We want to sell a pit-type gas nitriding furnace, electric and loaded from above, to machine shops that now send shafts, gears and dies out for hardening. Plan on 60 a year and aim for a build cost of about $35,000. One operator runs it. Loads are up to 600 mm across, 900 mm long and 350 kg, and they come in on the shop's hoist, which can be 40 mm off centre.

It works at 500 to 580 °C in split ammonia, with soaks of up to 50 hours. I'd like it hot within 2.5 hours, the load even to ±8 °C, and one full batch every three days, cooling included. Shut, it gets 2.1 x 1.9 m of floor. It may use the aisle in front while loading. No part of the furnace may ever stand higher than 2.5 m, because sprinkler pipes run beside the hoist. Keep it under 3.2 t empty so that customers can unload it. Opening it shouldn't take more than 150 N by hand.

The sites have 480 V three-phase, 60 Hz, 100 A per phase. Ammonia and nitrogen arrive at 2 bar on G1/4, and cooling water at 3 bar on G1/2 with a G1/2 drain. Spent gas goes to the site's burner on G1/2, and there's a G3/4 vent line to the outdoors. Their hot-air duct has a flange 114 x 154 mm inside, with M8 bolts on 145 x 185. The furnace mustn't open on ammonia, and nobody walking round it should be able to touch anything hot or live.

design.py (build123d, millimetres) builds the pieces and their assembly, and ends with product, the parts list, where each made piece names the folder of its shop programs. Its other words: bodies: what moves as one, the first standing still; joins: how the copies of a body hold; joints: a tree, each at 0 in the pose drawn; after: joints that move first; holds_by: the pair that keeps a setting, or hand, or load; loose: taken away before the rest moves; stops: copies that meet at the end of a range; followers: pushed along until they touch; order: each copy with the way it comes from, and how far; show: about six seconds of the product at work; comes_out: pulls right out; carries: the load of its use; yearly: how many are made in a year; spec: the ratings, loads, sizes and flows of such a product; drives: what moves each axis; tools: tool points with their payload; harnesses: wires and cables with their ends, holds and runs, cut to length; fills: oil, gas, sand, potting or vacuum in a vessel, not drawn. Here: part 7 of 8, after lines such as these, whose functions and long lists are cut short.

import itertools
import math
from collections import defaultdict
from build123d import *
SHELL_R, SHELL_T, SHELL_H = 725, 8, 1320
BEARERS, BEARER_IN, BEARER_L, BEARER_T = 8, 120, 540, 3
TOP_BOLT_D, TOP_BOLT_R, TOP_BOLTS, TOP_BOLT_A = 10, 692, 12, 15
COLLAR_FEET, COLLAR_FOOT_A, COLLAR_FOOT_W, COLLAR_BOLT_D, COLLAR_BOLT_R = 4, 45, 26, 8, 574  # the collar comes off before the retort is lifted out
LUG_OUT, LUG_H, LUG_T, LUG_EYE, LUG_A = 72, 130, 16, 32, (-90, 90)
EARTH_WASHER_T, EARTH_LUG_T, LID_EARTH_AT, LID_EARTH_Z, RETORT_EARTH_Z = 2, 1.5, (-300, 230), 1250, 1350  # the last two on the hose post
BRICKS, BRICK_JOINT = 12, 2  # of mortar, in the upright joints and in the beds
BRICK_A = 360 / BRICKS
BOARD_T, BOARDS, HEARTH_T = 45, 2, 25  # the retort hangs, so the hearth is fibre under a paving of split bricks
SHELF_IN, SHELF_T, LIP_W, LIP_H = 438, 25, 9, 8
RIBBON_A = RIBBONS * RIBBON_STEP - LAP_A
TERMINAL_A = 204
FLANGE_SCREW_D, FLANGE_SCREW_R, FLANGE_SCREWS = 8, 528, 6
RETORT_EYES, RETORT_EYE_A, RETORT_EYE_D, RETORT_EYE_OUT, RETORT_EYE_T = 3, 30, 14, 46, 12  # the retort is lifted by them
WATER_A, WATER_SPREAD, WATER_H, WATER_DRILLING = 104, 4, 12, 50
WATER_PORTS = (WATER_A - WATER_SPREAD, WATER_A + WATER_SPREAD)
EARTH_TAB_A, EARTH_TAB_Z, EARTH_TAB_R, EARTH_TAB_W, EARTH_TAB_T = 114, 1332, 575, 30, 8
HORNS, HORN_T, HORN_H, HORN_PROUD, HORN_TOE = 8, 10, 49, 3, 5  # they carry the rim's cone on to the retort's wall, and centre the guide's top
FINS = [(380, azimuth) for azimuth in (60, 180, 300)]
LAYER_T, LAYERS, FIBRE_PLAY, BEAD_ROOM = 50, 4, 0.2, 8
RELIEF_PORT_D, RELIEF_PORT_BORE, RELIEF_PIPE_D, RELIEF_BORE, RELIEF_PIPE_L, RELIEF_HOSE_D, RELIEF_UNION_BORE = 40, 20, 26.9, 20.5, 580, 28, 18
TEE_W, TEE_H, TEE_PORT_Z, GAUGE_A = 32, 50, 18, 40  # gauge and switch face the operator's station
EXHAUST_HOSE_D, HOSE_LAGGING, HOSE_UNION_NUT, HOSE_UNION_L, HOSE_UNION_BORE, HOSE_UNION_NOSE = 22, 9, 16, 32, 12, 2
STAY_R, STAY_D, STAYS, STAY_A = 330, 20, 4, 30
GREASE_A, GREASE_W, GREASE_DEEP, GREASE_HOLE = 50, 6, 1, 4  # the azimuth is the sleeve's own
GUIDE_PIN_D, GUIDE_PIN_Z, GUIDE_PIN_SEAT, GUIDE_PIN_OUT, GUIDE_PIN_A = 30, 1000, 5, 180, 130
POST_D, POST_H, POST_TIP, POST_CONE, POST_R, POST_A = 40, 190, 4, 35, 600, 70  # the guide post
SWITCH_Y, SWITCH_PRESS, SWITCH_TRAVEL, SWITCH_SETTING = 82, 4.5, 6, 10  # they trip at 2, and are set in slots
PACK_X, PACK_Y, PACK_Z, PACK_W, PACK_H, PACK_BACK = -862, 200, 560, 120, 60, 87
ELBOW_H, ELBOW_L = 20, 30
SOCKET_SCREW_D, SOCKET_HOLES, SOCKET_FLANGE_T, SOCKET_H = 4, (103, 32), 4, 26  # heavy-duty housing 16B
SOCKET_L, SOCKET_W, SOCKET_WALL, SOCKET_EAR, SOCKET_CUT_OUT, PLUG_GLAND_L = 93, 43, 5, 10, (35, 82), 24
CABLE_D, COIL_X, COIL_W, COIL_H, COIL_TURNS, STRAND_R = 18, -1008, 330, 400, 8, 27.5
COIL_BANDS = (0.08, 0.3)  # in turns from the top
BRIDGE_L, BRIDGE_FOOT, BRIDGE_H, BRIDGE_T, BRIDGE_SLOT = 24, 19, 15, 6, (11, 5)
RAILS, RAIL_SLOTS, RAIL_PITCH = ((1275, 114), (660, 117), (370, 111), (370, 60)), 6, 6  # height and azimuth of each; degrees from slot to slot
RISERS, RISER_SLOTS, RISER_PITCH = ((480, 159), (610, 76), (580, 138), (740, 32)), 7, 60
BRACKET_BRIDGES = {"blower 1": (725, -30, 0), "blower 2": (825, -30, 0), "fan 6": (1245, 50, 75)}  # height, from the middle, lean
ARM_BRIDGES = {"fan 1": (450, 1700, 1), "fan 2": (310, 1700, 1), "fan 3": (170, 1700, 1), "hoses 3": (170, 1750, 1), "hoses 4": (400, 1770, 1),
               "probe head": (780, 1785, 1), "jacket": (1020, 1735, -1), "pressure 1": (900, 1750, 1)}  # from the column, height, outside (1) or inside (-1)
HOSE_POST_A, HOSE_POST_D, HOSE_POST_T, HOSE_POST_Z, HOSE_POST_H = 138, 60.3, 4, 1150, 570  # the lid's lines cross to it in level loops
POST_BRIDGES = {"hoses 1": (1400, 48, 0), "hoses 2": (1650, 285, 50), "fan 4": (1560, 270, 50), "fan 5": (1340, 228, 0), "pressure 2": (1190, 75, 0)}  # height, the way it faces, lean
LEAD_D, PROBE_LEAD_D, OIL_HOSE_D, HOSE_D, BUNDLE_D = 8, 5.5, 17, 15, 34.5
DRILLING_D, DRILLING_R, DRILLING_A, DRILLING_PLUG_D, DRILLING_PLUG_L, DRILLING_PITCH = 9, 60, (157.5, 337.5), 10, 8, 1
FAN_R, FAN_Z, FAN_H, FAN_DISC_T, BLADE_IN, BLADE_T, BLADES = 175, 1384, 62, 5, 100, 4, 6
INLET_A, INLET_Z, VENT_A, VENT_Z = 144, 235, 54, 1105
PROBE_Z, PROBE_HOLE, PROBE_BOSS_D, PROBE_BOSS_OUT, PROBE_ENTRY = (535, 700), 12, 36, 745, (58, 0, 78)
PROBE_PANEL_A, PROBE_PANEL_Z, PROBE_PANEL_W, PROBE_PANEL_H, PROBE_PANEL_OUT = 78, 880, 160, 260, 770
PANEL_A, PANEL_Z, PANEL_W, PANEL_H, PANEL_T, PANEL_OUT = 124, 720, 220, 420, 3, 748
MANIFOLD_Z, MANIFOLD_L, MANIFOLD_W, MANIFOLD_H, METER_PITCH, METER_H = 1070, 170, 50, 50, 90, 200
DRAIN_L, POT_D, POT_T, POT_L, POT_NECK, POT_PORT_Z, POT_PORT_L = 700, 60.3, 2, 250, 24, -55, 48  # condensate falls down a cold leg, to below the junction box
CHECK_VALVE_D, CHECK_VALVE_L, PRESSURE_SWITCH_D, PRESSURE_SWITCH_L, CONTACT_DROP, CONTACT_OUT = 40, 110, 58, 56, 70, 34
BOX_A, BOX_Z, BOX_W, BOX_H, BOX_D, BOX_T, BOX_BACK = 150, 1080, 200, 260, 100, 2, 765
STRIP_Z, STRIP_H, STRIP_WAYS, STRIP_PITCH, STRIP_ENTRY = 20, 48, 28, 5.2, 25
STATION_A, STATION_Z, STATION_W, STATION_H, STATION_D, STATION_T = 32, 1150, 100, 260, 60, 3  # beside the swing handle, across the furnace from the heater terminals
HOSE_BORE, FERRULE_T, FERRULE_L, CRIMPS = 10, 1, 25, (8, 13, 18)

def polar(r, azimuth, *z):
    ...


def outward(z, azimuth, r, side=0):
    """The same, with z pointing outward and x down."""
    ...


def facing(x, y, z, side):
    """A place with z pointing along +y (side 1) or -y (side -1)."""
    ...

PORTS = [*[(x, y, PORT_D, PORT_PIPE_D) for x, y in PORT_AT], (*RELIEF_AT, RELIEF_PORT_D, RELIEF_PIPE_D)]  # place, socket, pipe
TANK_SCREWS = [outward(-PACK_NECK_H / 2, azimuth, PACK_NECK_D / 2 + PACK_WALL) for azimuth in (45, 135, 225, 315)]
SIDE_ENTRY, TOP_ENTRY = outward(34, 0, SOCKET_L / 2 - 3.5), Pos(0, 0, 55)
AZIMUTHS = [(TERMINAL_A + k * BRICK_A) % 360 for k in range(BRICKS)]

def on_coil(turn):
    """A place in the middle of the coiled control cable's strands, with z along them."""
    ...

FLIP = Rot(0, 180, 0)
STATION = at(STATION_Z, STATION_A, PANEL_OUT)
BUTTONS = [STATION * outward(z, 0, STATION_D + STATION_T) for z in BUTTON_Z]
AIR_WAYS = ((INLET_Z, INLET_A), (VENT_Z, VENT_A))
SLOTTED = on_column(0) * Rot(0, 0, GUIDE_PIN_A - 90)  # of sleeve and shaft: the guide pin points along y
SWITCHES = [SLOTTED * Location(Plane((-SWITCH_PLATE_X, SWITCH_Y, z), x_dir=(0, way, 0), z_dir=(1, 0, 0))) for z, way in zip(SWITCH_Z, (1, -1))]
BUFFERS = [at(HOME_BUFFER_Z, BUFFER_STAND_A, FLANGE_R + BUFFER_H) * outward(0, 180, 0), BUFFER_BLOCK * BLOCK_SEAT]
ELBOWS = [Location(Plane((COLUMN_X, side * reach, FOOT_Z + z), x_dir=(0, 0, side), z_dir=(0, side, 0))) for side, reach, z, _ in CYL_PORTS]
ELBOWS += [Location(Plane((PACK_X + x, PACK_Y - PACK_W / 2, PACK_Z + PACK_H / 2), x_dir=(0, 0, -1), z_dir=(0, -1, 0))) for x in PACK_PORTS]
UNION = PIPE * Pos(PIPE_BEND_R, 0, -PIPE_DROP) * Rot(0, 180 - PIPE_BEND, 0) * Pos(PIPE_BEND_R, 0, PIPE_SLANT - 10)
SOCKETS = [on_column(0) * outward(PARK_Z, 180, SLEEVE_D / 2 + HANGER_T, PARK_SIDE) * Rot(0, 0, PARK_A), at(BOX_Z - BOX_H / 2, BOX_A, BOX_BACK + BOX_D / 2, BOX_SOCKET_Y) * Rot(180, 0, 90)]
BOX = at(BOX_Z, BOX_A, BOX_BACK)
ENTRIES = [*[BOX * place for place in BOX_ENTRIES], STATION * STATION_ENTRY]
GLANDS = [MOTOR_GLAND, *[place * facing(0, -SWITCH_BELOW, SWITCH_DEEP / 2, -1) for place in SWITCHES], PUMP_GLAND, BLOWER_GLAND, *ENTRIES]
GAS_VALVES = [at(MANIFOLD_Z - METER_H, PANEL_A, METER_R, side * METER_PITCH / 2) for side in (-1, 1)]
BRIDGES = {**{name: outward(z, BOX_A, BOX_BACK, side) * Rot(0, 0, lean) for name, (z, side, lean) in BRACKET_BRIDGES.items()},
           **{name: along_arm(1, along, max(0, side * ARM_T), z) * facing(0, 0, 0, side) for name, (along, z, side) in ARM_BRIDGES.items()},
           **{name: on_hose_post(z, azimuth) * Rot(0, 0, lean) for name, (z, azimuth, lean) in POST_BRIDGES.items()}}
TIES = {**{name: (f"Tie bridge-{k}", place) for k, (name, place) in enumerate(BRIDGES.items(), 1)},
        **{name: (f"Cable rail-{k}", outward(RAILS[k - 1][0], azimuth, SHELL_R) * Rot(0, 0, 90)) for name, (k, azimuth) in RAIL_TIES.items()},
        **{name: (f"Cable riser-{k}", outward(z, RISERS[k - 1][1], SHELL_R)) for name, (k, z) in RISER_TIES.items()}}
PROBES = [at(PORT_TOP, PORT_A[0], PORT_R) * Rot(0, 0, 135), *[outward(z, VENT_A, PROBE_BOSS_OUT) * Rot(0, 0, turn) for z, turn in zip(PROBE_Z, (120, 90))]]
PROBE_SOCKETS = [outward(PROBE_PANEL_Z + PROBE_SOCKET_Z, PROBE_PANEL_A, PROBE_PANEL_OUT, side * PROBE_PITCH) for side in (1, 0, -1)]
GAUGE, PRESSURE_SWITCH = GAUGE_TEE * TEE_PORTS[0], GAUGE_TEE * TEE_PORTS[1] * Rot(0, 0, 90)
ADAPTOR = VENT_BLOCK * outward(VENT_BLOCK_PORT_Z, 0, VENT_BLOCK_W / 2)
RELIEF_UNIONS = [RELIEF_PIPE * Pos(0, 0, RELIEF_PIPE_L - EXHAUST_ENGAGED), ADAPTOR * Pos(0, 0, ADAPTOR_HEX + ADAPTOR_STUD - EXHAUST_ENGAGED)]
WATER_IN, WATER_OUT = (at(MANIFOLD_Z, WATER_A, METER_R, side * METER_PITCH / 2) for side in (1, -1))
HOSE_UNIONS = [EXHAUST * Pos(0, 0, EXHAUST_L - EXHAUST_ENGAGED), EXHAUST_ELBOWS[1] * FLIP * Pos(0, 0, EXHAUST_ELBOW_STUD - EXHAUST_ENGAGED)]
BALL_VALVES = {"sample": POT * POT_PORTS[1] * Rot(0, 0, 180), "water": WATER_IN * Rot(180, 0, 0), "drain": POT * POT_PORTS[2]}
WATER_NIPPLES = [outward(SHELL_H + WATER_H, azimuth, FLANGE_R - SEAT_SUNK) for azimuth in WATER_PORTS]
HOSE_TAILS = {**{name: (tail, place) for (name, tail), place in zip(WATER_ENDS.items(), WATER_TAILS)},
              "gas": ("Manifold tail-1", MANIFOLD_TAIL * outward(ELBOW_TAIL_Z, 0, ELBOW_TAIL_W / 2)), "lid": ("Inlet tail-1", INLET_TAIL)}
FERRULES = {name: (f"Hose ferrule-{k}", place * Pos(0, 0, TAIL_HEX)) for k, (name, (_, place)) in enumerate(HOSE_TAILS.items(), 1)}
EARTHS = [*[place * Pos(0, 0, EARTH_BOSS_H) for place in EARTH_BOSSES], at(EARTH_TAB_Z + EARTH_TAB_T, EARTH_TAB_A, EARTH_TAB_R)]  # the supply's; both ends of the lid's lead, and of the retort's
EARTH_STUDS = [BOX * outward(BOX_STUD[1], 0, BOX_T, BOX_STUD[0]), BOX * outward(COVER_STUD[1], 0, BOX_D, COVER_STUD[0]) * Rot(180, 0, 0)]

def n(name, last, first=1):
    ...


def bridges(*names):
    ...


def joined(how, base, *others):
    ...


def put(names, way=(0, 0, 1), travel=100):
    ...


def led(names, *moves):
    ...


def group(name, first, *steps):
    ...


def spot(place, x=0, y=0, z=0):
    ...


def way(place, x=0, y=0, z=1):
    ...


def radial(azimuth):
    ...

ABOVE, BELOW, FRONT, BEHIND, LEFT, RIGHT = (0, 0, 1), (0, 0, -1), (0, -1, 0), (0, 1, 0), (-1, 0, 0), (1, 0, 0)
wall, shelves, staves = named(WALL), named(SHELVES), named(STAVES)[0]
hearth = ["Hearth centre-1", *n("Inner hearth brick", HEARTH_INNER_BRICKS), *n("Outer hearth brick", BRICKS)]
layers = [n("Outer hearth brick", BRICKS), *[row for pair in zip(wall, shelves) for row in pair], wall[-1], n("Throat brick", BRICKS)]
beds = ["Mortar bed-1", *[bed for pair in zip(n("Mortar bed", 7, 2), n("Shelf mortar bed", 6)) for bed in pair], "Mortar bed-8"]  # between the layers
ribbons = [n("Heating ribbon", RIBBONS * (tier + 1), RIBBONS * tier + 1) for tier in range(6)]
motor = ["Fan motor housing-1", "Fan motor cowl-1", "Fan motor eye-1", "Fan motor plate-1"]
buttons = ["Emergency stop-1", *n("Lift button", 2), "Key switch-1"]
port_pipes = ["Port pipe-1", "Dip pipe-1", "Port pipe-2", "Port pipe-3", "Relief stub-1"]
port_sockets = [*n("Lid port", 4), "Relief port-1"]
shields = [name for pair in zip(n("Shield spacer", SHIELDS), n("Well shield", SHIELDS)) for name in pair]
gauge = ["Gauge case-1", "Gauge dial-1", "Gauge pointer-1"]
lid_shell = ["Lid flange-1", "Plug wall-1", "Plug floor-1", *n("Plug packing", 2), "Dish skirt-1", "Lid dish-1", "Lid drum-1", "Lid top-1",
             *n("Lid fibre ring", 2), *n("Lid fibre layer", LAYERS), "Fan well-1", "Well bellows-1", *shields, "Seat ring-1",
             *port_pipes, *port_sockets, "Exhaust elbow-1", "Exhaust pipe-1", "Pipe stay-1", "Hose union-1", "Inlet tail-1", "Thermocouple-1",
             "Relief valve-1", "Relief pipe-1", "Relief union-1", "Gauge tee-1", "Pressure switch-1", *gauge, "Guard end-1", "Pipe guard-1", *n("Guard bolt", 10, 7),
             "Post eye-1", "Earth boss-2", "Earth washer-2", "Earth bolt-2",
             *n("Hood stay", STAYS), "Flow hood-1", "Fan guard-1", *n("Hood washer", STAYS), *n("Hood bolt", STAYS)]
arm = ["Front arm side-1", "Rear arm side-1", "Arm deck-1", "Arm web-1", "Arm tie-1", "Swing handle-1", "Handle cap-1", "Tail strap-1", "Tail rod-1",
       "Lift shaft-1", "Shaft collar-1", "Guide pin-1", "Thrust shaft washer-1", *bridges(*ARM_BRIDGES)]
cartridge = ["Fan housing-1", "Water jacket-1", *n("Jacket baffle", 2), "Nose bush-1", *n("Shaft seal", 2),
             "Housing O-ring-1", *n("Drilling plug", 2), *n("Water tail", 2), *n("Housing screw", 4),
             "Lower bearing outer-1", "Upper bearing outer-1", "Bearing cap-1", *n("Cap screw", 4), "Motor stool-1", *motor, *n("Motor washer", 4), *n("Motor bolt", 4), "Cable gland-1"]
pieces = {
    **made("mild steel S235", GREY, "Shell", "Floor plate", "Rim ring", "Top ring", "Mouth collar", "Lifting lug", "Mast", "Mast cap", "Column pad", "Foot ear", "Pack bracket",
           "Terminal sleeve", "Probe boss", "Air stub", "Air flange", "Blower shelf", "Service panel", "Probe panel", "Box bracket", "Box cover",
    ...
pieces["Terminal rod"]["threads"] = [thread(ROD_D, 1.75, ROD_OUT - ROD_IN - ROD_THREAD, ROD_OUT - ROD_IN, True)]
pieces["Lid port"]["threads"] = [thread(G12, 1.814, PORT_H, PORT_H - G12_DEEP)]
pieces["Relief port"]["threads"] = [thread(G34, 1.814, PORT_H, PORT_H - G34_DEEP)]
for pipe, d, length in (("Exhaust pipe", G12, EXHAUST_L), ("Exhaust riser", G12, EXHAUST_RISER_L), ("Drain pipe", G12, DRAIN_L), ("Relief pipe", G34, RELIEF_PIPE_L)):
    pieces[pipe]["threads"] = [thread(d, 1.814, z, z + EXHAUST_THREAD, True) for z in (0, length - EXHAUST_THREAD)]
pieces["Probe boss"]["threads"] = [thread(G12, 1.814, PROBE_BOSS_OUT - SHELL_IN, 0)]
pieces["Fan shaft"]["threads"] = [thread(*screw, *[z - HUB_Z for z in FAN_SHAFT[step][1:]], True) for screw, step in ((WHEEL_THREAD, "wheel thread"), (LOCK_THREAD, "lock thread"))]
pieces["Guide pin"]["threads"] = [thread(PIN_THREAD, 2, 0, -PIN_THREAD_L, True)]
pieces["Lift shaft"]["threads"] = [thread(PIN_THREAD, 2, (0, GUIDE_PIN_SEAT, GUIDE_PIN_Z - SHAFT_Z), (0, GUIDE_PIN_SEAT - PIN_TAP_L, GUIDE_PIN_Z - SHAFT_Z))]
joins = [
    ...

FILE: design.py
    *joined("weld", "Mouth collar-1", *n("Collar foot", COLLAR_FEET)), *joined("weld", "Terminal cover-1", "Terminal cover roof-1", "Terminal cover floor-1"),
    *joined("weld", "Top ring-1", "Buffer stand-1"), ["Guide post-1", "Post foot-1", "weld"], *joined("weld", "Box bracket-1", *bridges(*BRACKET_BRIDGES)),
    *joined("weld", "Vent leg-1", "Vent grille-1", "Vent leg-2"), ["Damper seat-1", "Vent leg-2", "weld"],
    *joined("weld", "Damper housing-1", "Damper seat-1", "Duct flange-1", "Flap stop-1", *n("Guard spacer", 2)), ["Vent flap-1", "Flap axle-1", "weld"],
    ["Earth stud-1", "Junction box-1", "weld"], ["Earth stud-2", "Box cover-1", "weld"],
    *joined("weld", "Column sleeve-1", "Column cheek-1", *n("Rear cheek", 2), "Switch plate-1", "Cable hanger-1"),
    ["Meter saddle-1", "Service panel-1", "weld"],
    *joined("press", "Column sleeve-1", *n("Column bush", 2)),
    *joined("press", "Service panel-1", *n("Panel nut", 2)), *joined("press", "Service panel-2", *n("Panel nut", 4, 3)), *joined("press", "Box bracket-1", *n("Panel nut", 8, 5)),
    *joined("press", "Station bracket-1", *n("Panel nut", 10, 9)),
    ["Wiper ring-1", "Column sleeve-1", "glue"], ["Cover gasket-1", "Junction box-1", "glue"],
    # fibre is set with a skim of refractory cement, which soaks into it; the mortar of the upright joints isn't drawn
    *joined("glue", "Shell-1", *staves),
    ["Floor board-1", "Floor plate-1", "glue"], ["Floor board-2", "Floor board-1", "glue"],
    *joined("glue", "Floor board-2", *hearth),
    *[[block, bed, "glue"] for lower, bed, upper in zip(layers, beds, layers[1:]) for block in lower + upper],
    *[[piece, mortar, "glue"] for tube, mortar, row in zip(n("Lead-out tube", 6), n("Tube mortar", 6), wall[1:]) for piece in (tube, row[0])],
    *[[tube, bed, "glue"] for tube, bed in zip(n("Lead-out tube", 6), n("Shelf mortar bed", 6))],
    ["Air liner-1", "Inlet stave-1", "glue"], ["Air liner-2", "Vent stave-1", "glue"],
    *[["Throat ring-1", brick, "rests"] for brick in layers[-1]],
    # TIG welds of the elements
    *[[rod, other, "weld"] for rod, stop, tier in zip(n("Terminal rod", 6), n("Rod stop", 6), ribbons) for other in (stop, tier[0])],
    *[[*lap, "weld"] for tier in ribbons for lap in zip(tier, tier[1:])],
    *[[f"{name} jumper-1", ribbons[tier][-1], "weld"] for name, tiers in (("Long", (0, 5)), ("Lower", (1, 2)), ("Upper", (3, 4))) for tier in tiers],
    *[[ribbon, tile, "rests"] for tier, row in zip(ribbons, shelves) for k, ribbon in enumerate(tier) for tile in row[4 * k + 1:4 * k + 4]],
    # TIG welds of the retort, its internals and the lid's hot side
    *joined("weld", "Retort wall-1", "Retort head-1", "Retort shoulder-1", "Neck cover-1"), *joined("weld", "Can wall-1", "Retort shoulder-1", "Neck cover-1"),
    ["Neck packing-1", "Retort shoulder-1", "rests"],
    *joined("weld", "Retort neck-1", "Retort shoulder-1", "Retort flange-1"),
    *joined("weld", "Retort flange-1", "Channel dam-1", "Channel cover-1", "Earth tab-1", *n("Retort eye", RETORT_EYES)),
    ["Grate-1", "Stand ring-1", "weld"], ["Stand ring-1", "Retort head-1", "rests"], ["Guide cylinder-1", "Grate-1", "rests"],
    *joined("weld", "Guide cylinder-1", "Guide rim-1", *n("Guide fin", len(FINS))), *joined("weld", "Guide rim-1", *n("Guide horn", HORNS)),
    *joined("weld", "Basket wall-1", "Basket floor-1", "Basket rim-1"),
    *joined("weld", "Plug wall-1", "Lid flange-1", "Plug floor-1"), *joined("weld", "Dish skirt-1", "Plug floor-1", "Lid dish-1"),
    *joined("weld", "Lid dish-1", "Fan well-1", *port_pipes, *n("Hood stay", STAYS)), ["Fan guard-1", "Flow hood-1", "weld"],
    *[[port, pipe, "weld"] for port, pipe in zip(port_sockets, port_pipes)],
    *joined("weld", "Well bellows-1", "Fan well-1", "Seat ring-1"), *joined("weld", "Fan housing-1", *n("Jacket baffle", 2), "Water jacket-1"),
    *joined("weld", "Fan disc-1", "Fan hub-1", *n("Fan blade", BLADES)), *joined("weld", "Fan hub-1", *n("Fan blade", BLADES)),
    ["Plug packing-1", "Plug floor-1", "rests"], ["Plug packing-2", "Plug packing-1", "rests"],
    ["Lid fibre ring-1", "Lid flange-1", "rests"], ["Lid fibre ring-2", "Lid fibre ring-1", "rests"], *[[upper, lower, "rests"] for upper, lower in zip(shields, ["Lid dish-1", *shields])],
    # MAG welds of the lid and the arm, with 309L wire where steel meets stainless
    *joined("weld", "Lid drum-1", "Lid flange-1", "Lid top-1", "Arm web-1", "Post eye-1"),
    *joined("weld", "Lid top-1", "Seat ring-1", "Arm web-1", "Front arm side-1", "Rear arm side-1", "Arm tie-1", "Pipe stay-1", "Guard end-1", "Earth boss-2"),
    *joined("weld", "Arm tie-1", "Front arm side-1", "Rear arm side-1"),
    *joined("weld", "Lift shaft-1", "Shaft collar-1", "Arm web-1", "Front arm side-1", "Rear arm side-1", "Tail strap-1"),
    *joined("weld", "Arm deck-1", "Front arm side-1", "Rear arm side-1", "Tail strap-1"),
    *joined("weld", "Swing handle-1", "Front arm side-1", "Handle cap-1"), ["Tail rod-1", "Tail strap-1", "weld"],
    *joined("weld", "Rear arm side-1", *bridges(*ARM_BRIDGES)),
    # seats and fittings
    *joined("press", "Fan shaft-1", "Lower bearing inner-1", "Upper bearing inner-1"),
    *joined("press", "Fan housing-1", "Nose bush-1", *n("Shaft seal", 2)),
    ["Thrust shaft washer-1", "Lift shaft-1", "press"], ["Thrust housing washer-1", "Thrust cup-1", "rests"], ["Lid seal-1", "Retort flange-1", "press"],
    *joined("crimp", "Return pipe-1", "Oil elbow-2", "Pipe union-1"),  # cutting rings under union nuts, which can be undone
    *[[FERRULES[name][0], tail, "crimp"] for name, (tail, _) in HOSE_TAILS.items()],
    ["Terminal strip-1", "Box rail-1", "snap"], *[[socket, plug, "snap"] for socket, plug in zip(n("Water coupling", 2), n("Water nipple", 2))],
    ["Cabinet plug-1", "Parking housing-1", "clamp"], ["Box plug-1", "Cable socket-1", "clamp"],  # by the sockets' locking clips, which aren't drawn
]
# Thread locker holds the guide pin, the thrust cup with its screws, and the screws of the fan drive, the blower, the power pack and the keeper; pipe threads are set with sealant; neither is listed as a join
# The cheek bolts are of class 8.8, tightened to 85 N m once the lid lies flat on its flange and the shims fill the gaps; the guide post is set after that.

DEEP = SHELL_H + 50  # out of the casing
OUT, BOX_OUT, PANEL_WAY, POST_OUT, VENT_OUT, STATION_OUT = map(radial, (TERMINAL_A, BOX_A, PANEL_A, HOSE_POST_A, VENT_A, STATION_A))
order = [
    group("floor", "Floor plate-1", put(n("Floor bearer", BEARERS), BELOW)), {"put": ["@floor"]}, put("Shell-1"), put("Rim ring-1"),
    *[put(lug, radial(azimuth)) for lug, azimuth in zip(n("Lifting lug", 2), LUG_A)],
    group("mast", "Mast-1", put("Mast cap-1"), put(["Earth boss-1", "Buffer block-1"], BEHIND)), put("@mast", LEFT), put([*n("Column pad", 2), *n("Foot ear", 2)], LEFT), put("Pack bracket-1", BEHIND),
    put(n("Terminal sleeve", 6), OUT), put(n("Terminal tab", 2), OUT), put(n("Terminal pillar", 2), OUT), put([*n("Probe boss", 2), "Air stub-2"], radial(VENT_A)), put("Air flange-2", radial(VENT_A)),
    put(["Air stub-1", "Blower shelf-1"], radial(INLET_A)), put("Air flange-1", radial(INLET_A)),
    group("bracket", "Box bracket-1", put(n("Panel nut", 8, 5), radial(BOX_A + 180)), put(bridges(*BRACKET_BRIDGES), BOX_OUT)), put("@bracket", BOX_OUT),
    group("station bracket", "Station bracket-1", put(n("Panel nut", 10, 9), radial(STATION_A + 180))), put("@station bracket", STATION_OUT),
    put("Drain stay-1", POST_OUT),
    group("gas panel", "Service panel-1", put(n("Panel nut", 2), radial(PANEL_A + 180)), put("Meter saddle-1", PANEL_WAY)), put("@gas panel", PANEL_WAY),
    group("water panel", "Service panel-2", put(n("Panel nut", 4, 3), radial(WATER_A + 180))), put("@water panel", radial(WATER_A)), put("Probe panel-1", radial(PROBE_PANEL_A)),
    *[put(name, radial(azimuth)) for name, (_, azimuth) in zip(n("Cable rail", len(RAILS)) + n("Cable riser", len(RISERS)), RAILS + RISERS)],
    group("hose post", "Hose post-1", put("Riser stay-1"), put("Vent block-1"), put("Exhaust bracket-1", POST_OUT), put(n("Guard pillar", 4), POST_OUT),
          *[put(f"Earth boss-{k}", way(EARTHS[k - 1])) for k in (3, 4)],
          *[put(bridges(name), way(BRIDGES[name])) for name in POST_BRIDGES]), put("@hose post", POST_OUT),

    *[led(stave, polar(-120, azimuth - BRICK_A / 2, 0), (0, 0, DEEP)) for stave, azimuth in zip(staves[:-1], AZIMUTHS)], led(staves[-1], polar(-120, AZIMUTHS[-1], 0), (0, 0, DEEP)),
    *[put(board, ABOVE, DEEP) for board in n("Floor board", BOARDS)], put(hearth, ABOVE, DEEP), put(beds[0], ABOVE, DEEP),
    *[step for tier in range(6) for step in (
        *[put(names, ABOVE, DEEP) for names in (wall[tier], beds[2 * tier + 1], shelves[tier], beds[2 * tier + 2])],
        group(f"rod {tier + 1}", f"Terminal rod-{tier + 1}", put(f"Rod stop-{tier + 1}", radial(TERMINAL_A + 180))),
        led(f"@rod {tier + 1}", (0, 0, 6), polar(-250, TERMINAL_A, 0), (0, 0, DEEP)), put(f"Lead-out tube-{tier + 1}", OUT, 320),
        put(f"Tube mortar-{tier + 1}", ABOVE, DEEP), *[put(ribbon, ABOVE, DEEP) for ribbon in ribbons[tier]])],
    put(wall[-1], ABOVE, DEEP),
    *[led(f"{name} jumper-1", (0, 0, 2 * LIP_H), polar(-200, TERMINAL_A + RIBBON_A, 0), (0, 0, DEEP)) for name in ("Long", "Lower", "Upper")],
    put(beds[-1], ABOVE, 200), put(n("Throat brick", BRICKS), ABOVE, 200), put("Throat ring-1"), *[put(liner, radial(azimuth), 200) for liner, (_, azimuth) in zip(n("Air liner", 2), AIR_WAYS)],
    put(n("Terminal bushing", 6), OUT, 120), put(n("Terminal washer", 6), OUT), put(n("Terminal nut", 6), OUT), put(n("Terminal nut", 12, 7), OUT),
    put(n("Terminal washer", 12, 7), OUT), put([*n("Terminal flag", 3), "Star link-1"], OUT), put(n("Terminal washer", 18, 13), OUT), put(n("Terminal nut", 18, 13), OUT),
    group("top", "Top ring-1", put("Buffer stand-1")), led("@top", (0, 0, 10), polar(-40, HOSE_POST_A, 0), (0, 0, 450)), put(n("Top ring bolt", TOP_BOLTS)),

    group("retort body", "Retort wall-1", put("Retort head-1", BELOW), *map(put, ("Retort shoulder-1", "Can wall-1", "Neck packing-1", "Neck cover-1"))),
    group("retort", "Retort flange-1", *[put(name, BELOW) for name in ("Channel dam-1", "Channel cover-1", "Retort neck-1", "@retort body")], put("Earth tab-1", radial(EARTH_TAB_A)), put(n("Retort eye", RETORT_EYES), BELOW),
          *[put(nipple, way(place)) for nipple, place in zip(n("Water nipple", 2), WATER_NIPPLES)]),
    put("@retort", ABOVE, DEEP), put(n("Retort screw", FLANGE_SCREWS)),
    group("collar", "Mouth collar-1", put(n("Collar foot", COLLAR_FEET), BELOW)), put("@collar"), put(n("Collar bolt", COLLAR_FEET)),
    *[put(buffer, way(place), 20) for buffer, place in zip(n("Swing buffer", 2), BUFFERS)],
    group("stand", "Grate-1", put("Stand ring-1", BELOW)), put("@stand", ABOVE, DEEP),
    group("guide", "Guide cylinder-1", *[put(fin, radial(azimuth)) for fin, (_, azimuth) in zip(n("Guide fin", len(FINS)), FINS)], put("Guide rim-1"), put(n("Guide horn", HORNS))),
    put("@guide", ABOVE, DEEP),
    group("basket", "Basket floor-1", put("Basket wall-1"), put("Basket rim-1")), put("@basket", ABOVE, DEEP), put("Lid seal-1"),

    put(["Lift cylinder barrel-1", "Lift cylinder rod-1"], LEFT), put("Cylinder pin-1", FRONT), led("Pin keeper-1", (15, 0, 0), (0, 60, 0)), put(n("Keeper bolt", 2), BEHIND, 40),
    put("Thrust cup-1"), put(["Thrust housing washer-1", "Thrust balls-1", "Thrust shaft washer-1"]),
    group("sleeve", "Column sleeve-1", put(["Column cheek-1", *n("Rear cheek", 2)], RIGHT), put("Switch plate-1", radial(GUIDE_PIN_A)), put("Cable hanger-1", LEFT),
          put("Column bush-1", BELOW), put("Column bush-2"), put("Wiper ring-1"), put(n("Grease nipple", 2), way(SLOTTED, *radial(GREASE_A)))),
    put("@sleeve", LEFT), put(n("Column shim", 2), BELOW, 80), put(n("Column shim", 4, 3), ABOVE, 80),
    *[step for name in ("Cheek washer", "Cheek bolt") for step in (put(n(name, 4), FRONT, 50), put(n(name, 8, 5), BEHIND, 50))],

    group("spindle", "Fan shaft-1", put(["Lower bearing inner-1", "Lower bearing outer-1"], BELOW, 200), put(["Upper bearing inner-1", "Upper bearing outer-1"]), put("Bearing lock nut-1"),
          put("Key-2", BEHIND), put("Coupling hub-1"), put("Coupling set screw-1", FRONT)),
    group("cartridge", "Fan housing-1", *[put(baffle, radial(azimuth + 90)) for baffle, azimuth in zip(n("Jacket baffle", 2), DRILLING_A)],
          put("Water jacket-1", BELOW, 150), put(n("Drilling plug", 2)), *[put(name, ABOVE, 360) for name in ("Nose bush-1", *n("Shaft seal", 2), "@spindle")],
          put("Bearing cap-1"), put(n("Cap screw", 4)), put("Housing O-ring-1", BELOW, 320), put("Coupling spider-1")),
    group("wheel", "Fan hub-1", put("Fan disc-1"), put(n("Fan blade", BLADES), BELOW)),
    group("motor", [*motor, "Fan motor shaft-1"], put("Coupling hub-2", BELOW), put("Coupling set screw-2", FRONT), led("Cable gland-1", (0, 0, -12), (0, -100, 0))),
    group("hood", "Flow hood-1", put("Fan guard-1", BELOW)),
    *[group(f"port-{k}", pipe, put(socket)) for k, (pipe, socket) in enumerate(zip(port_pipes, port_sockets), 1)],
    group("lid", "Lid dish-1", put("Fan well-1"), *[put(name, ABOVE, 150) for name in (*shields, "Well bellows-1", *n("@port", len(PORTS)))],
          put(n("Hood stay", STAYS), BELOW, 150), put("Dish skirt-1", BELOW), put("Plug floor-1", BELOW),
          *[put(name, ABOVE, 600) for name in ("Plug wall-1", "Lid flange-1", "Lid drum-1", *n("Plug packing", 2))],
          *[put(name, ABOVE, 480) for name in (*n("Lid fibre ring", 2), *n("Lid fibre layer", LAYERS), "Lid top-1", "Seat ring-1")],
          put("Arm web-1", ABOVE, 350), put("Lift shaft-1", LEFT), put("Shaft collar-1", BELOW, 720), put("Arm tie-1"), put("Front arm side-1", FRONT), put("Rear arm side-1", ABOVE, 150),
          put("Arm deck-1"), put("Swing handle-1", ABOVE, 150), put("Handle cap-1", RIGHT), put("Tail strap-1"), put("Tail rod-1", LEFT),
          put(["Pipe stay-1", "Guard end-1", "Earth boss-2"]), put("Post eye-1", radial(POST_A)), *[put(bridges(name), way(BRIDGES[name]), 30) for name in ARM_BRIDGES],
          put("@cartridge", ABOVE, 450), put(n("Housing screw", 4)),
          *[put(tail, radial(azimuth), 20) for tail, azimuth in zip(n("Water tail", 2), DRILLING_A)],
          put("Key-1", BEHIND, 20), *[put(names, BELOW, 250) for names in ("@wheel", "Fan washer-1", "Fan nut-1", "@hood", n("Hood washer", STAYS), n("Hood bolt", STAYS))],
          put("Motor stool-1"), put("@motor", ABOVE, 150),
          *[step for name, rise in (("Motor washer", 5), ("Motor bolt", 105)) for step in (led(n(name, 2), (0, 0, rise), (0, 150, 0)), led(n(name, 4, 3), (0, 0, rise), (0, -150, 0)))],
          put(["Exhaust elbow-1", "Inlet tail-1", "Relief valve-1", "Gauge tee-1"]), put(["Exhaust pipe-1", "Relief pipe-1"], LEFT, 420), put(["Hose union-1", "Relief union-1"], LEFT),
          put("Pipe guard-1", ABOVE, 200), put(n("Guard bolt", 8, 7), FRONT, 20), put(n("Guard bolt", 10, 9), BEHIND, 20),
          put(gauge), put("Pressure switch-1", radial(GAUGE_A)), put("Thermocouple-1", ABOVE, 320)),
    group("post", "Post foot-1", put("Guide post-1")), put("@post"), put(n("Post washer", 2)), put(n("Post bolt", 2)),
    put("@lid", ABOVE, 720), put("Guide pin-1", radial(GUIDE_PIN_A)), put("Cup screw-1", FRONT, 40), put("Cup screw-2", BEHIND, 40),
    *[led([f"Limit switch body-{k}", f"Limit switch plunger-{k}"], (0, 0, -SWITCH_SETTING / 2), way(SLOTTED, 40, 0, 0), (0, 100, 0)) for k in (1, 2)], put(n("Switch screw", 4), way(SWITCHES[0]), 50),

    *[put(n(name, 4), way(SWITCHES[0], z=-1), 20) for name in ("Switch washer", "Switch nut")], put("Cable gland-2", BELOW, 20), put("Cable gland-3", ABOVE, 20),

    put(["Blower scroll-1", "Blower motor-1", "Blower wheel-1"], radial(INLET_A), 300),
    *[led(n(name, 4), (0, 0, 20), polar(250, INLET_A + 90, 0)) for name in ("Blower foot washer", "Blower foot bolt")],
    put(n("Blower flange bolt", 4), radial(INLET_A), 20), put("Cable gland-5"),
    put("Burst valve-1", BEHIND, 40), put("Oil elbow-1", BEHIND, 30), put("Oil elbow-2", FRONT, 20),
    *[put(f"{name}-{k}", way(place), 30) for k, place in enumerate(EARTHS, 1) for name in ("Earth washer", "Earth bolt")],
    group("pack", "Power pack block-1", put("Power pack motor-1"), put(n("Pump motor screw", 4), BELOW, 250), put("Power pack tank-1", BELOW, 180),
          *[put(bolt, way(place)) for bolt, place in zip(n("Tank bolt", 4), TANK_SCREWS)], put(n("Oil elbow", 4, 3), FRONT), put("Cable gland-4")),
    put("@pack", LEFT, 300), put(n("Pack bolt", 2), RIGHT, 30),
    put("Return pipe-1", BELOW, 20), put("Pipe union-1", way(UNION), 20),
    put(n("Thermocouple", 3, 2), radial(VENT_A), 320), put(n("Probe socket", 3), radial(PROBE_PANEL_A)), led(n("Probe socket nut", 3), polar(-22, PROBE_PANEL_A, 0), (0, 0, PROBE_PANEL_H)),
    group("vent", "Vent grille-1", put("Vent leg-1", VENT_OUT), put("Vent leg-2"), put("Damper seat-1"), put("Damper housing-1"), put("Vent flap-1", ABOVE, 150),
          put(["Flap axle-1", "Flap stop-1"], VENT_OUT, 150), put("Duct flange-1"), put(n("Guard spacer", 2), VENT_OUT)),
    put("@vent", VENT_OUT), put(n("Grille bolt", 4), VENT_OUT, 20), put("Vent guard-1", VENT_OUT, 250), put(n("Guard bolt", 2), VENT_OUT),
    group("water", "Water manifold-1", put(n("Water tail", 4, 3)), put(["Ball valve body-2", "Ball valve handle-2"], BELOW), put("Flow switch-1", BELOW)),
    put("@water", radial(WATER_A)), put(n("Manifold screw", 4, 3), radial(WATER_A)),
    group("gas", "Gas manifold-1", put(["Flowmeter-1", "Purge meter-1"], BELOW), put(["Gas valve-1", "Purge valve-1"], BELOW), put("Manifold tail-1", radial(PANEL_A + 90))),
    put("@gas", PANEL_WAY), put(n("Manifold screw", 2), PANEL_WAY), put("Meter strap-1", PANEL_WAY), put("Meter screw-1", PANEL_WAY),
    group("outlet", "Exhaust manifold-1", put("Cleaning plug-1", radial(HOSE_POST_A + 90)), put("Back-pressure valve-1"), put("Drain pipe-1", BELOW), put("Condensate pot-1", BELOW)),
    led("@outlet", (0, 0, POT_NECK), polar(150, HOSE_POST_A, 0)), put(n("Manifold screw", 6, 5), POST_OUT),
    *[put(names, way(BALL_VALVES[name])) for name, k, coupling in (("sample", 1, 1), ("drain", 3, 2))
      for names in ([f"Ball valve body-{k}", f"Ball valve handle-{k}"], f"Dry-break coupling-{coupling}")],
    put("Exhaust riser-1", ABOVE, 300), put("Exhaust elbow-2"), *[put(name, way(ADAPTOR)) for name in ("Hose union-2", "Hose adaptor-1", "Relief union-2")],
    put("Outlet guard-1", POST_OUT), put(n("Guard bolt", 6, 3), POST_OUT),
    group("terminal cover", "Terminal cover-1", put("Terminal cover roof-1"), put("Terminal cover floor-1", BELOW)), put("@terminal cover", OUT, 250),
    put(n("Terminal cover washer", 2), OUT), put(n("Terminal cover bolt", 2), OUT),
    put(["Junction box-1", "Box rail-1"], BOX_OUT), *[put(names, BOX_OUT, 130) for names in (n("Box bolt", 4), "Earth stud-1", "Stud washer-1", "Stud nut-1")],
    put(n("Cable gland", 9, 6), radial(BOX_A + 90), 20), put(n("Cable gland", 13, 10), BELOW, 20), put(n("Cable gland", 17, 14), radial(BOX_A - 90), 20),
    led(n("Gland nut", 12, 9), polar(50, BOX_A + 90, 0), (0, 0, 30), polar(130, BOX_A, 0)),
    led(n("Gland nut", 4), polar(-50, BOX_A + 90, 0), (0, 0, 30), polar(130, BOX_A, 0)), led(n("Gland nut", 8, 5), (0, 0, 60), polar(20, BOX_A + 90, 0), polar(130, BOX_A, 0)),
    put("Terminal strip-1", BOX_OUT, 130),
    put("Parking housing-1", LEFT), put(n("Socket screw", 4), LEFT), put("Cable socket-1", BELOW, 40), put(n("Socket screw", 8, 5), BELOW, 40),
    led(n("Socket nut", 4), (0, 0, 50), polar(-20, BOX_A + 90, 0), polar(130, BOX_A, 0)),
    put("Station box-1", STATION_OUT), put(n("Box bolt", 6, 5), STATION_OUT), put("Cable gland-18", BELOW, 20), led("Gland nut-13", (0, 0, 20), polar(100, STATION_A, 0)),
    group("buttons", "Station cover-1", put(buttons, STATION_OUT), put(n("Button nut", 4), radial(STATION_A + 180))), put("@buttons", STATION_OUT), put(n("Station screw", 4), STATION_OUT),
    *[step for k in (1, 2) for step in (group(f"coupling-{k}", f"Water coupling-{k}", put(f"Hose ferrule-{k}", radial(WATER_PORTS[k - 1]))),  # crimped on the bench
                                        put(f"@coupling-{k}", radial(WATER_PORTS[k - 1]), 30))],
    *[put(ferrule, way(place), FERRULE_L + 5) for ferrule, place in list(FERRULES.values())[2:]],
    group("cover", "Box cover-1", *[put(name, radial(BOX_A + 180)) for name in ("Earth stud-2", "Stud washer-2", "Stud nut-2")]),
    put("Cover gasket-1", BOX_OUT), put("@cover", BOX_OUT), put(n("Cover screw", 4), BOX_OUT),
    put("Cabinet plug-1", LEFT, 20), put("Box plug-1", BELOW, 20), {"put": ["Upper coil band-1", "Lower coil band-1"], "in_place": "wound"},
]


def end(on, by, place, point, direction=(0, 0, 1), **more):
    return {"on": on, "by": by, "at": spot(place, *point), "out": way(place, *direction), **more}


def tied(d, *names):
    return {name: {"tie": copy, "at": spot(place, z=BRIDGE_H + d / 2), "along": way(place, 1, 0, 0)} for name, (copy, place) in TIES.items() if name in names}


def strand(turn):
    """A point of the coiled control cable; each turn lies next to the one before."""
    return spot(on_coil(turn), *polar(STRAND_R, 120 - 360 * turn / (COIL_TURNS + 1)))


def coiled():
    """The holds where the strands pass the two bands, and the run from the first to the last."""
    passes = [(turn + part, band) for turn in range(COIL_TURNS + 1) for part, band in zip(COIL_BANDS, ("Upper coil band-1", "Lower coil band-1"))]
    holds = {f"strand {k}": {"by": "tape", "on": band, "at": strand(turn), "along": way(on_coil(turn))} for k, (turn, band) in enumerate(passes)}
    run = ["strand 0"]
    for k, ((start, _), (stop, _)) in enumerate(zip(passes, passes[1:]), 1):
        points = [strand(start + (stop - start) * step / 24) for step in range(25)]
        run += [math.ceil(sum(map(math.dist, points, points[1:]))), *points[3:-3:2], f"strand {k}"]
    return holds, run


def elbow_end(elbow):
    return end(f"Oil elbow-{elbow}", "fitting", ELBOWS[elbow - 1], (ELBOW_L - 10, 0, ELBOW_H), RIGHT)


def oil_hose(name, start, stop, *via):
    return {"name": name, "ends": {"a": start, "b": stop}, "runs": [["a", *via, "b"]], "cables": [{"kind": "black hydraulic hose DN10", "d": OIL_HOSE_D, "from": "a", "to": "b"}]}


def strip_end(first, count, side):
    """Ways of the terminal strip: the field's cables come from below (-1), the socket's wires from above (1)."""
    pins = {str(k): (BOX_T + STRIP_ENTRY, STRIP_PITCH * ((STRIP_WAYS + 1) / 2 - k), STRIP_Z + side * STRIP_H / 2) for k in range(first, first + count)}
    middle = [sum(values) / count for values in zip(*pins.values())]
    return end("Terminal strip-1", "ferrule", BOX, middle, (0, 0, side), pins={pin: spot(BOX, *point) for pin, point in pins.items()})


def gripped(gland):
    return {"by": f"Cable gland-{gland}", "at": spot(GLANDS[gland - 1], z=14), "along": way(GLANDS[gland - 1])}


def cores(name, common):
    if common == "PE":
        return [(f"{name} U", "brown"), (f"{name} V", "black"), (f"{name} W", "grey"), ("PE", "green-yellow")]
    return [(name, "brown"), (common, "blue")]


def field_cable(entry, name, common, first, amps, on, outlet, run, inside):
    """From a unit, through a gland of the junction box, to the strip; outlet: the unit's gland, or the place of its own lead."""
    glanded = isinstance(outlet, int)
    wires = cores(name, common)
    return {"name": f"{name} cable", "after": "Terminal strip-1",
            "ends": {"unit": end(on, "lead", GLANDS[outlet - 1] * Pos(0, 0, -9) if glanded else outlet, (0, 0, 0)), "strip": strip_end(first, len(wires), -1)},
            "holds": {"entry": gripped(entry), **({"gland": gripped(outlet)} if glanded else {}), **tied(LEAD_D, *[tie for tie in run if isinstance(tie, str)])},
            "runs": [["unit", *((23, "gland") if glanded else ()), *run, "entry", inside, "strip"]],
            "cables": [{"kind": "4x1.5 flex cable" if common == "PE" else "2x1 flex cable", "d": LEAD_D, "from": "strip", "to": "unit",
                        "cores": [[net, str(first + k), str(k + 1), colour, 0 if net == "PE" else amps] for k, (net, colour) in enumerate(wires)]}]}


def hose_ends(*names):
    """A hose's free length starts at the mouth of its ferrule."""
    return {name: end(HOSE_TAILS[name][0], "fitting", FERRULES[name][1], (0, 0, FERRULE_L), drawn=FERRULES[name][0]) for name in names}


def hose(start, stop):
    return {"kind": "black EPDM hose 10x15", "d": HOSE_D, "from": start, "to": stop}


def earth_end(k, *direction):
    return end(f"Earth bolt-{k}", "ring M10", EARTHS[k - 1], (0, 0, EARTH_WASHER_T), direction, row=way(EARTHS[k - 1]))


def probe_ends(probe):
    """A probe's head, and the back of its socket."""
    socket = PROBE_SOCKETS[probe - 1]
    return {f"probe {probe}": end(f"Thermocouple-{probe}", "lead", PROBES[probe - 1], PROBE_ENTRY, RIGHT),
            f"socket {probe}": end(f"Probe socket-{probe}", "screw", socket, (11, 0, -18), RIGHT, row=way(socket), pitch=4)}


def probe_cable(probe):
    return {"kind": "2x0.5 green type KX flex cable", "d": PROBE_LEAD_D, "from": f"probe {probe}", "to": f"socket {probe}",
            "cores": [[f"Probe {probe} +", "1", "1", "green", 0], [f"Probe {probe} -", "2", "2", "white", 0]]}


# name, common core, first way on the strip, amps, unit, its outlet, run to the box, length inside the box
FIELD = [
    ("Fan", "PE", 1, 4.2, "Fan motor housing-1", 1,
     [460, [-140, -33, 1795], [-175, -25, 1760], [-220, 15, 1738], [-280, 85, 1728], [-350, 134, 1722], "fan 1", 140, "fan 2", 140, "fan 3",
       880, [-880, 100, 1690], [-960, 230, 1660], [-900, 380, 1640], [-720, 440, 1630], "fan 4", 250, "fan 5", 220, "fan 6", 430], 88),
    ("Raised switch", "+24V", 5, 0.1, "Limit switch body-2", 3, [620, [-945, 100, 1318], [-920, 170, 1280], [-914, 190, 1200], [-914, 195, 1050], [-860, 225, 975]], 140),
    ("Shut switch", "+24V", 7, 0.1, "Limit switch body-1", 2, [470, [-945, 80, 835], [-910, 130, 860], [-840, 220, 970]], 130),
    ("Pump", "PE", 9, 1.3, "Power pack motor-1", 4, [270], 160),
    ("Lowering valve", "0V", 13, 0.75, "Power pack block-1", facing(PACK_X - 25, PACK_Y + PACK_W / 2 + 60, PACK_Z + PACK_H / 2 + 13, 1), [455, [-870, 390, 640], [-750, 440, 790]], 150),
    ("Blower", "PE", 15, 0.9, "Blower motor-1", 5, [485, "blower 1", 100, "blower 2", 113], 140),
    ("Ammonia valve", "0V", 19, 0.35, "Gas valve-1", GAS_VALVES[0] * Pos(42, 0, -46) * FLIP, [490], 160),
    ("Nitrogen valve", "0V", 21, 0.35, "Purge valve-1", GAS_VALVES[1] * Pos(42, 0, -46) * FLIP, [400], 145),
    ("Flow switch", "+24V", 23, 0.1, "Flow switch-1", WATER_OUT * Pos(30, 0, -55) * FLIP,
     [470, polar(780, 102, 800), polar(760, 107, 680), "flow 1", 78, "flow 2", 78, "flow 3", 470, polar(745, 135, 720), polar(765, 135, 900)], 125),
    ("Retort pressure", "+24V", 25, 0.1, "Pressure switch-1", PRESSURE_SWITCH * outward(PRESSURE_SWITCH_L - 20, 0, PRESSURE_SWITCH_D / 2), [], 105),  # it runs with the lid's lines
    ("Purge flow", "+24V", 27, 0.1, "Purge meter-1", GAS_VALVES[1] * facing(0, CONTACT_OUT, METER_H - CONTACT_DROP, 1), [175], 83),
]
# The socket's wires: net, other end, size, amps
POLES = [(net, f"strip.{first + k}", "1.5 mm2 black 600 V" if common == "PE" else "0.75 mm2 blue", amps)
         for name, common, first, amps, *_ in FIELD for k, (net, _) in enumerate(cores(name, common)) if net != "PE"]
STATION_POLES = [(net, pin, "0.75 mm2 blue flex", 0.1) for net, pin in (("Stop in", "stop.1"), ("Stop out", "stop.2"), ("+24V", "key.1"), ("Raise", "raise.2"), ("Lower", "lower.2"))]  # the stop's two contacts lie in series
POLE_OF = {pin: pole for pole, (_, pin, *_) in enumerate(POLES + STATION_POLES, 1)}
SOCKET_PINS = {**{str(k + 1): spot(SOCKETS[1], 7.5 * (k % 8) - 30, 6.4 * (k // 8 - 1.5)) for k in range(32)}, "PE": spot(SOCKETS[1], 33)}
LID_HOSES, RETURN_HOSE = ("gas", "lid", "supply", "jacket in", "jacket out", "flange in"), ("flange out", "drain")  # from and to, in pairs
coil_holds, coil_run = coiled()
field = {row[0]: field_cable(entry, *row) for entry, row in enumerate(FIELD, 6)}
pressure = field.pop("Retort pressure")
harnesses = [
    {"name": "Control cable",  # coiled, with the cabinet's plug parked, as the furnace is shipped
     "ends": {"cabinet": end("Parking housing-1", "heavy-duty", SOCKETS[0] * Pos(0, 0, SOCKET_H) * SIDE_ENTRY, (0, 0, PLUG_GLAND_L), drawn="Cabinet plug-1", amps=16),
              "box": end("Cable socket-1", "heavy-duty", SOCKETS[1] * Pos(0, 0, SOCKET_H) * TOP_ENTRY, (0, 0, PLUG_GLAND_L), drawn="Box plug-1", amps=16)},
     "holds": {**coil_holds, **tied(CABLE_D, "control 1", "control 2", "control 3")},
     "runs": [["cabinet", 79, *coil_run, 930, [-1018, -130, 280], [-985, -65, 160], [-915, 20, 70], [-835, 105, 35], [-755, 175, 75], [-705, 235, 185],
               "control 1", 120, "control 2", 120, "control 3", 344, "box"]],
     "cables": [{"kind": "34x1 cable", "d": CABLE_D, "from": "cabinet", "to": "box",
                 "cores": [*[[net, str(POLE_OF[pin]), str(POLE_OF[pin]), "black", amps] for net, pin, _, amps in POLES + STATION_POLES], ["PE", "PE", "PE", "green-yellow", 0]]}]},
    *field.values(),
    {"name": "Box wiring", "after": "Gland nut-13",  # from the socket to the strip, and round the back of the shell to the operator's station
     "ends": {"socket": end("Cable socket-1", "ferrule", SOCKETS[1], (0, 0, 0), BELOW, pins=SOCKET_PINS), "strip": strip_end(1, STRIP_WAYS, 1),
              "cores": {"by": "strip", "at": spot(ENTRIES[-1], z=-15), "along": ABOVE},
              **{name: end(on, "ferrule", place, (0, 11, -37), BEHIND, row=STATION_OUT, pitch=6) for name, on, place in zip(("stop", "raise", "lower", "key"), buttons, BUTTONS)}},
     "holds": {"entry": gripped(17), "gland": gripped(18), **tied(LEAD_D, *[name for name in TIES if name.startswith("station")]),
               "fork": {"at": spot(STATION, 26, 32, -85), "along": ABOVE}},
     "runs": [{"via": ["socket", 350, spot(BOX, 65, 65, -30), spot(BOX, 65, 60, 70), spot(BOX, 40, 25, 110), "strip"], "cover": "ties"},
              ["socket", 210, "entry", 425, polar(860, 138, 960), polar(810, 138, 850), "station 1", 120, "station 2", 360, "station 3", 315, "station 4", 277, "station 5", 315,
               "station 6", 355, "station 7", 300, "station 8", 160, "gland", 29, "cores"],
              ["cores", 48, "fork", 220, "stop"], ["fork", 145, "raise"], ["fork", 90, "lower"], ["fork", 34, "key"]],
     "cables": [{"kind": "5x0.75 flex cable", "d": LEAD_D, "from": "socket", "to": "cores",
                 "cores": [[net, str(POLE_OF[pin]), str(k), "blue", amps] for k, (net, pin, _, amps) in enumerate(STATION_POLES, 1)]}],
     "wires": [*[[net, f"socket.{POLE_OF[pin]}", pin, size, amps] for net, pin, size, amps in POLES],
               *[[net, f"cores.{k}", pin, size, amps] for k, (net, pin, size, amps) in enumerate(STATION_POLES, 1)],
               *[["Lid on", *pins, "0.75 mm2 blue flex", 0.1] for pins in (("key.2", "raise.1"), ("raise.1", "lower.1"))],
               ["PE", "socket.PE", "strip.4", "1.5 mm2 green-yellow"]]},  # the rail joins the earth terminals 4, 12 and 18 and the box
    {"name": "Cover earth", "after": "Cable socket-1",
     "ends": {name: end(f"Earth stud-{k}", "ring M5", EARTH_STUDS[k - 1], (0, 0, 2), direction, row=way(EARTH_STUDS[k - 1])) for k, name, direction in ((1, "box", BEHIND), (2, "cover", RIGHT))},
     "runs": [["box", 220, spot(BOX, 40, -45, 85), spot(BOX, 55, -75, 60), spot(BOX, 70, -70, 20), "cover"]],
     "wires": [["PE", "box.1", "cover.1", "1.5 mm2 green-yellow flex"]]},
    {"name": "Lid lines", "after": FERRULES["lid"][0],  # gas, the lid's probe, pressure switch and earth, and water to the fan's jacket and from there to the retort's flange
     "ends": {**hose_ends(*LID_HOSES), **probe_ends(1), **pressure["ends"], "lid earth": earth_end(2, *radial(200)), "post earth": earth_end(3, *radial(210))},
     "holds": {**tied(HOSE_D + PROBE_LEAD_D, "water"), **tied(BUNDLE_D, *[name for name in TIES if name.startswith("hoses")]), **tied(HOSE_D, "jacket"),
               **tied(PROBE_LEAD_D, "lid probe 1", "lid probe 2"), **tied(1.5 * LEAD_D, "probe head"), **tied(LEAD_D, "pressure 1", "pressure 2"), **pressure["holds"]},
     "runs": [["gas", 270, "hoses 1"], ["supply", 300, "water"], ["flange in", 430, polar(690, 111, 1334), polar(750, 122, 1320), polar(760, 130, 1320), "hoses 1"],
              ["post earth", 175, "hoses 1"], ["lid earth", 260, "hoses 4"],
              ["socket 1", 400, "lid probe 1", 660, polar(735, 106.5, 740), polar(735, 106.5, 1120), "lid probe 2", 160, "water"],  # down behind the water panel
              {"via": ["water", 215, "hoses 1", 310, "hoses 2", 880, [-720, 420, 1730], [-900, 380, 1750], [-970, 240, 1750], [-880, 110, 1750],
                       "hoses 3", 232, "hoses 4"], "cover": "ties"},
              ["lid", 348, "hoses 4"], ["hoses 4", 384, "probe head", 255, "probe 1"],
              ["unit", 355, [175, 325, 1730], [100, 240, 1740], "pressure 1", 130, "probe head"], ["hoses 1", 220, "pressure 2", 250, "entry", 105, "strip"],
              ["jacket in", 410, [-285, 122, 1735], [-370, 150, 1760], "hoses 4"],
              ["jacket out", 415, [225, -55, 1705], [265, 20, 1710], [220, 110, 1720], "jacket", 645, [-170, 115, 1745], [-255, 126, 1752], [-350, 158, 1770], "hoses 4"]],
     "cables": [*map(hose, LID_HOSES[::2], LID_HOSES[1::2]), probe_cable(1), *pressure["cables"]],
     "wires": [["PE", "post earth.1", "lid earth.1", "16 mm2 green-yellow flex"]]},
    {"name": "Exhaust hose", "ends": {name: end(f"Hose union-{k}", "fitting", HOSE_UNIONS[k - 1], (0, 0, HOSE_UNION_L), drawn=f"Hose union-{k}") for k, name in ((1, "lid"), (2, "riser"))},
     "runs": [["lid", 1100, [-900, 305, 1825], [-1070, 490, 1835], [-880, 665, 1850], "riser"]],
     "cables": [{"kind": "grey stainless steel hose DN16, close-pitch corrugated, flexing radius 110, lagged with aerogel felt under a silicone skin", "d": EXHAUST_HOSE_D + 2 * HOSE_LAGGING, "from": "lid", "to": "riser"}]},
    {"name": "Relief hose", "ends": {name: end(f"Relief union-{k}", "fitting", RELIEF_UNIONS[k - 1], (0, 0, HOSE_UNION_L), drawn=f"Relief union-{k}") for k, name in ((1, "lid"), (2, "vent"))},
     "runs": [["lid", 1150, [-900, 305, 1770], [-1090, 510, 1770], [-880, 715, 1770], "vent"]],
     "cables": [{"kind": "grey braided stainless steel hose DN20, close-pitch corrugated, flexing radius 130", "d": RELIEF_HOSE_D, "from": "lid", "to": "vent"}]},
    {"name": "Retort earth", "ends": {"post": earth_end(4, *BEHIND), "retort": earth_end(5, *radial(45))}, "runs": [["post", 300, "retort"]],
     "wires": [["PE", "post.1", "retort.1", "16 mm2 green-yellow silicone"]]},
    {"name": "Water return", "ends": hose_ends(*RETURN_HOSE),
     "runs": [["flange out", 315, polar(680, WATER_PORTS[0], 1336), polar(760, WATER_PORTS[0], 1290), "drain"]], "cables": [hose(*RETURN_HOSE)]},
    {"name": "Wall probe cables", "ends": {**probe_ends(2), **probe_ends(3)}, "holds": {**tied(PROBE_LEAD_D, "lower probe"), **tied(1.7 * PROBE_LEAD_D, "wall probes")},
     "runs": [["probe 2", 325, "lower probe", 121, "wall probes", 126, "socket 2"], ["probe 3", 305, "wall probes", 123, "socket 3"]], "cables": [probe_cable(2), probe_cable(3)]},
    oil_hose("Pressure hose", elbow_end(1), elbow_end(3), 230),
    oil_hose("Return hose", end("Pipe union-1", "fitting", UNION, (0, 0, 36)), elbow_end(4), 800, [-815, -140, 35], [-805, -75, 12], [-808, -10, 60], [-820, 70, 160], [-832, 120, 320]),
]

# Supplies, all from the control cabinet, which stands apart:
#   heaters 3 x 480 V 78 A by thyristors behind 100 A fuses and a safety contactor: the site's cables end on the three terminal flags and the earth bolt;
#   fan 480 V 4.2 A, pump 480 V 1.3 A, blower 480 V 0.9 A, each by its breaker, contactor and overload relay: control cable to the junction box;
#   24 V DC 2 A, fused at 4 A, for the lowering valve, both gas valves, both limit switches, the flow, purge and pressure contacts, the key, the lift buttons and the emergency stop: the same cable,
#     and from the junction box on to the operator's station;
#   three type K probes (retort, control, limiter): extension cables to the sockets of the probe panel.
# The six heater terminals stand in an earthed cover, which is on whenever their supply is. The three supply cables come in together, by one conduit through its floor.
# A purge is proven when the purge meter's contact and the retort's pressure switch have both stayed closed for 40 minutes with the ammonia shut:
# that is five times the retort's 0.65 m3, even cold. The orifice passes 6 m3/h of nitrogen at 2 bar.
# The gas valve opens only after a proven purge, with the lid shut and the retort under pressure. Once it has opened, the cabinet locks out the pump,
# which alone can raise the lid, until a new purge is proven and the retort's probe reads under 150 C.
# The lid then moves only while the key is turned and its button is held. The shut switch stops fan and heaters as it leaves its seal; the raised switch stops the pump.
# To lower it the pump runs with the lowering valve switched, and draws it down.
# Cooling water runs from its ball valve through the fan's jacket, the retort's flange and the flow switch, which cuts the heaters when it fails.
# When the power fails, the stop is pressed or the retort's pressure falls, the gas valve shuts off the ammonia and the purge valve opens.
# The gas bottles, whose low-pressure switches are wired to the cabinet, and the exhaust burner stand apart: their lines end at the gas valves and the back-pressure valve.
# The relief valve blows through a hose of its own into the vent block, from which the site's line, DN25 or more, leads outdoors.
# The condensate pot's two valves are shut in use, and pass nothing until a hose is plugged in: the dissociation burette's above, a closed can's below, after the purge.
# The site's hot-air duct is bolted to the duct flange.
product = {
    "name": "Pit gas nitriding furnace",
    "yearly": 60,
    "pieces": pieces,
    "bodies": {
        "frame": ["Shell-1"],
        "ram": ["Lift cylinder rod-1", "Thrust cup-1", *n("Cup screw", 2), "Thrust housing washer-1", "Thrust balls-1"],  # the balls follow the swing at half its angle
        "lid": [*lid_shell, *arm, *cartridge, *[FERRULES[name][0] for name in ("jacket in", "jacket out", "lid")]],
        "fan": ["Fan shaft-1", "Lower bearing inner-1", "Upper bearing inner-1", "Bearing lock nut-1", *n("Key", 2), "Fan hub-1", "Fan disc-1", *n("Fan blade", BLADES), "Fan washer-1",
                "Fan nut-1", *n("Coupling hub", 2), "Coupling spider-1", *n("Coupling set screw", 2), "Fan motor shaft-1"],
        "blower wheel": ["Blower wheel-1"],
        "basket": ["Basket floor-1", "Basket wall-1", "Basket rim-1"],
        "flap": ["Vent flap-1", "Flap axle-1"],
        "sample handle": ["Ball valve handle-1"],
        "water handle": ["Ball valve handle-2"],
        "drain handle": ["Ball valve handle-3"],
        "shut plunger": ["Limit switch plunger-1"],
        "raised plunger": ["Limit switch plunger-2"],
    },
    "joins": joins,
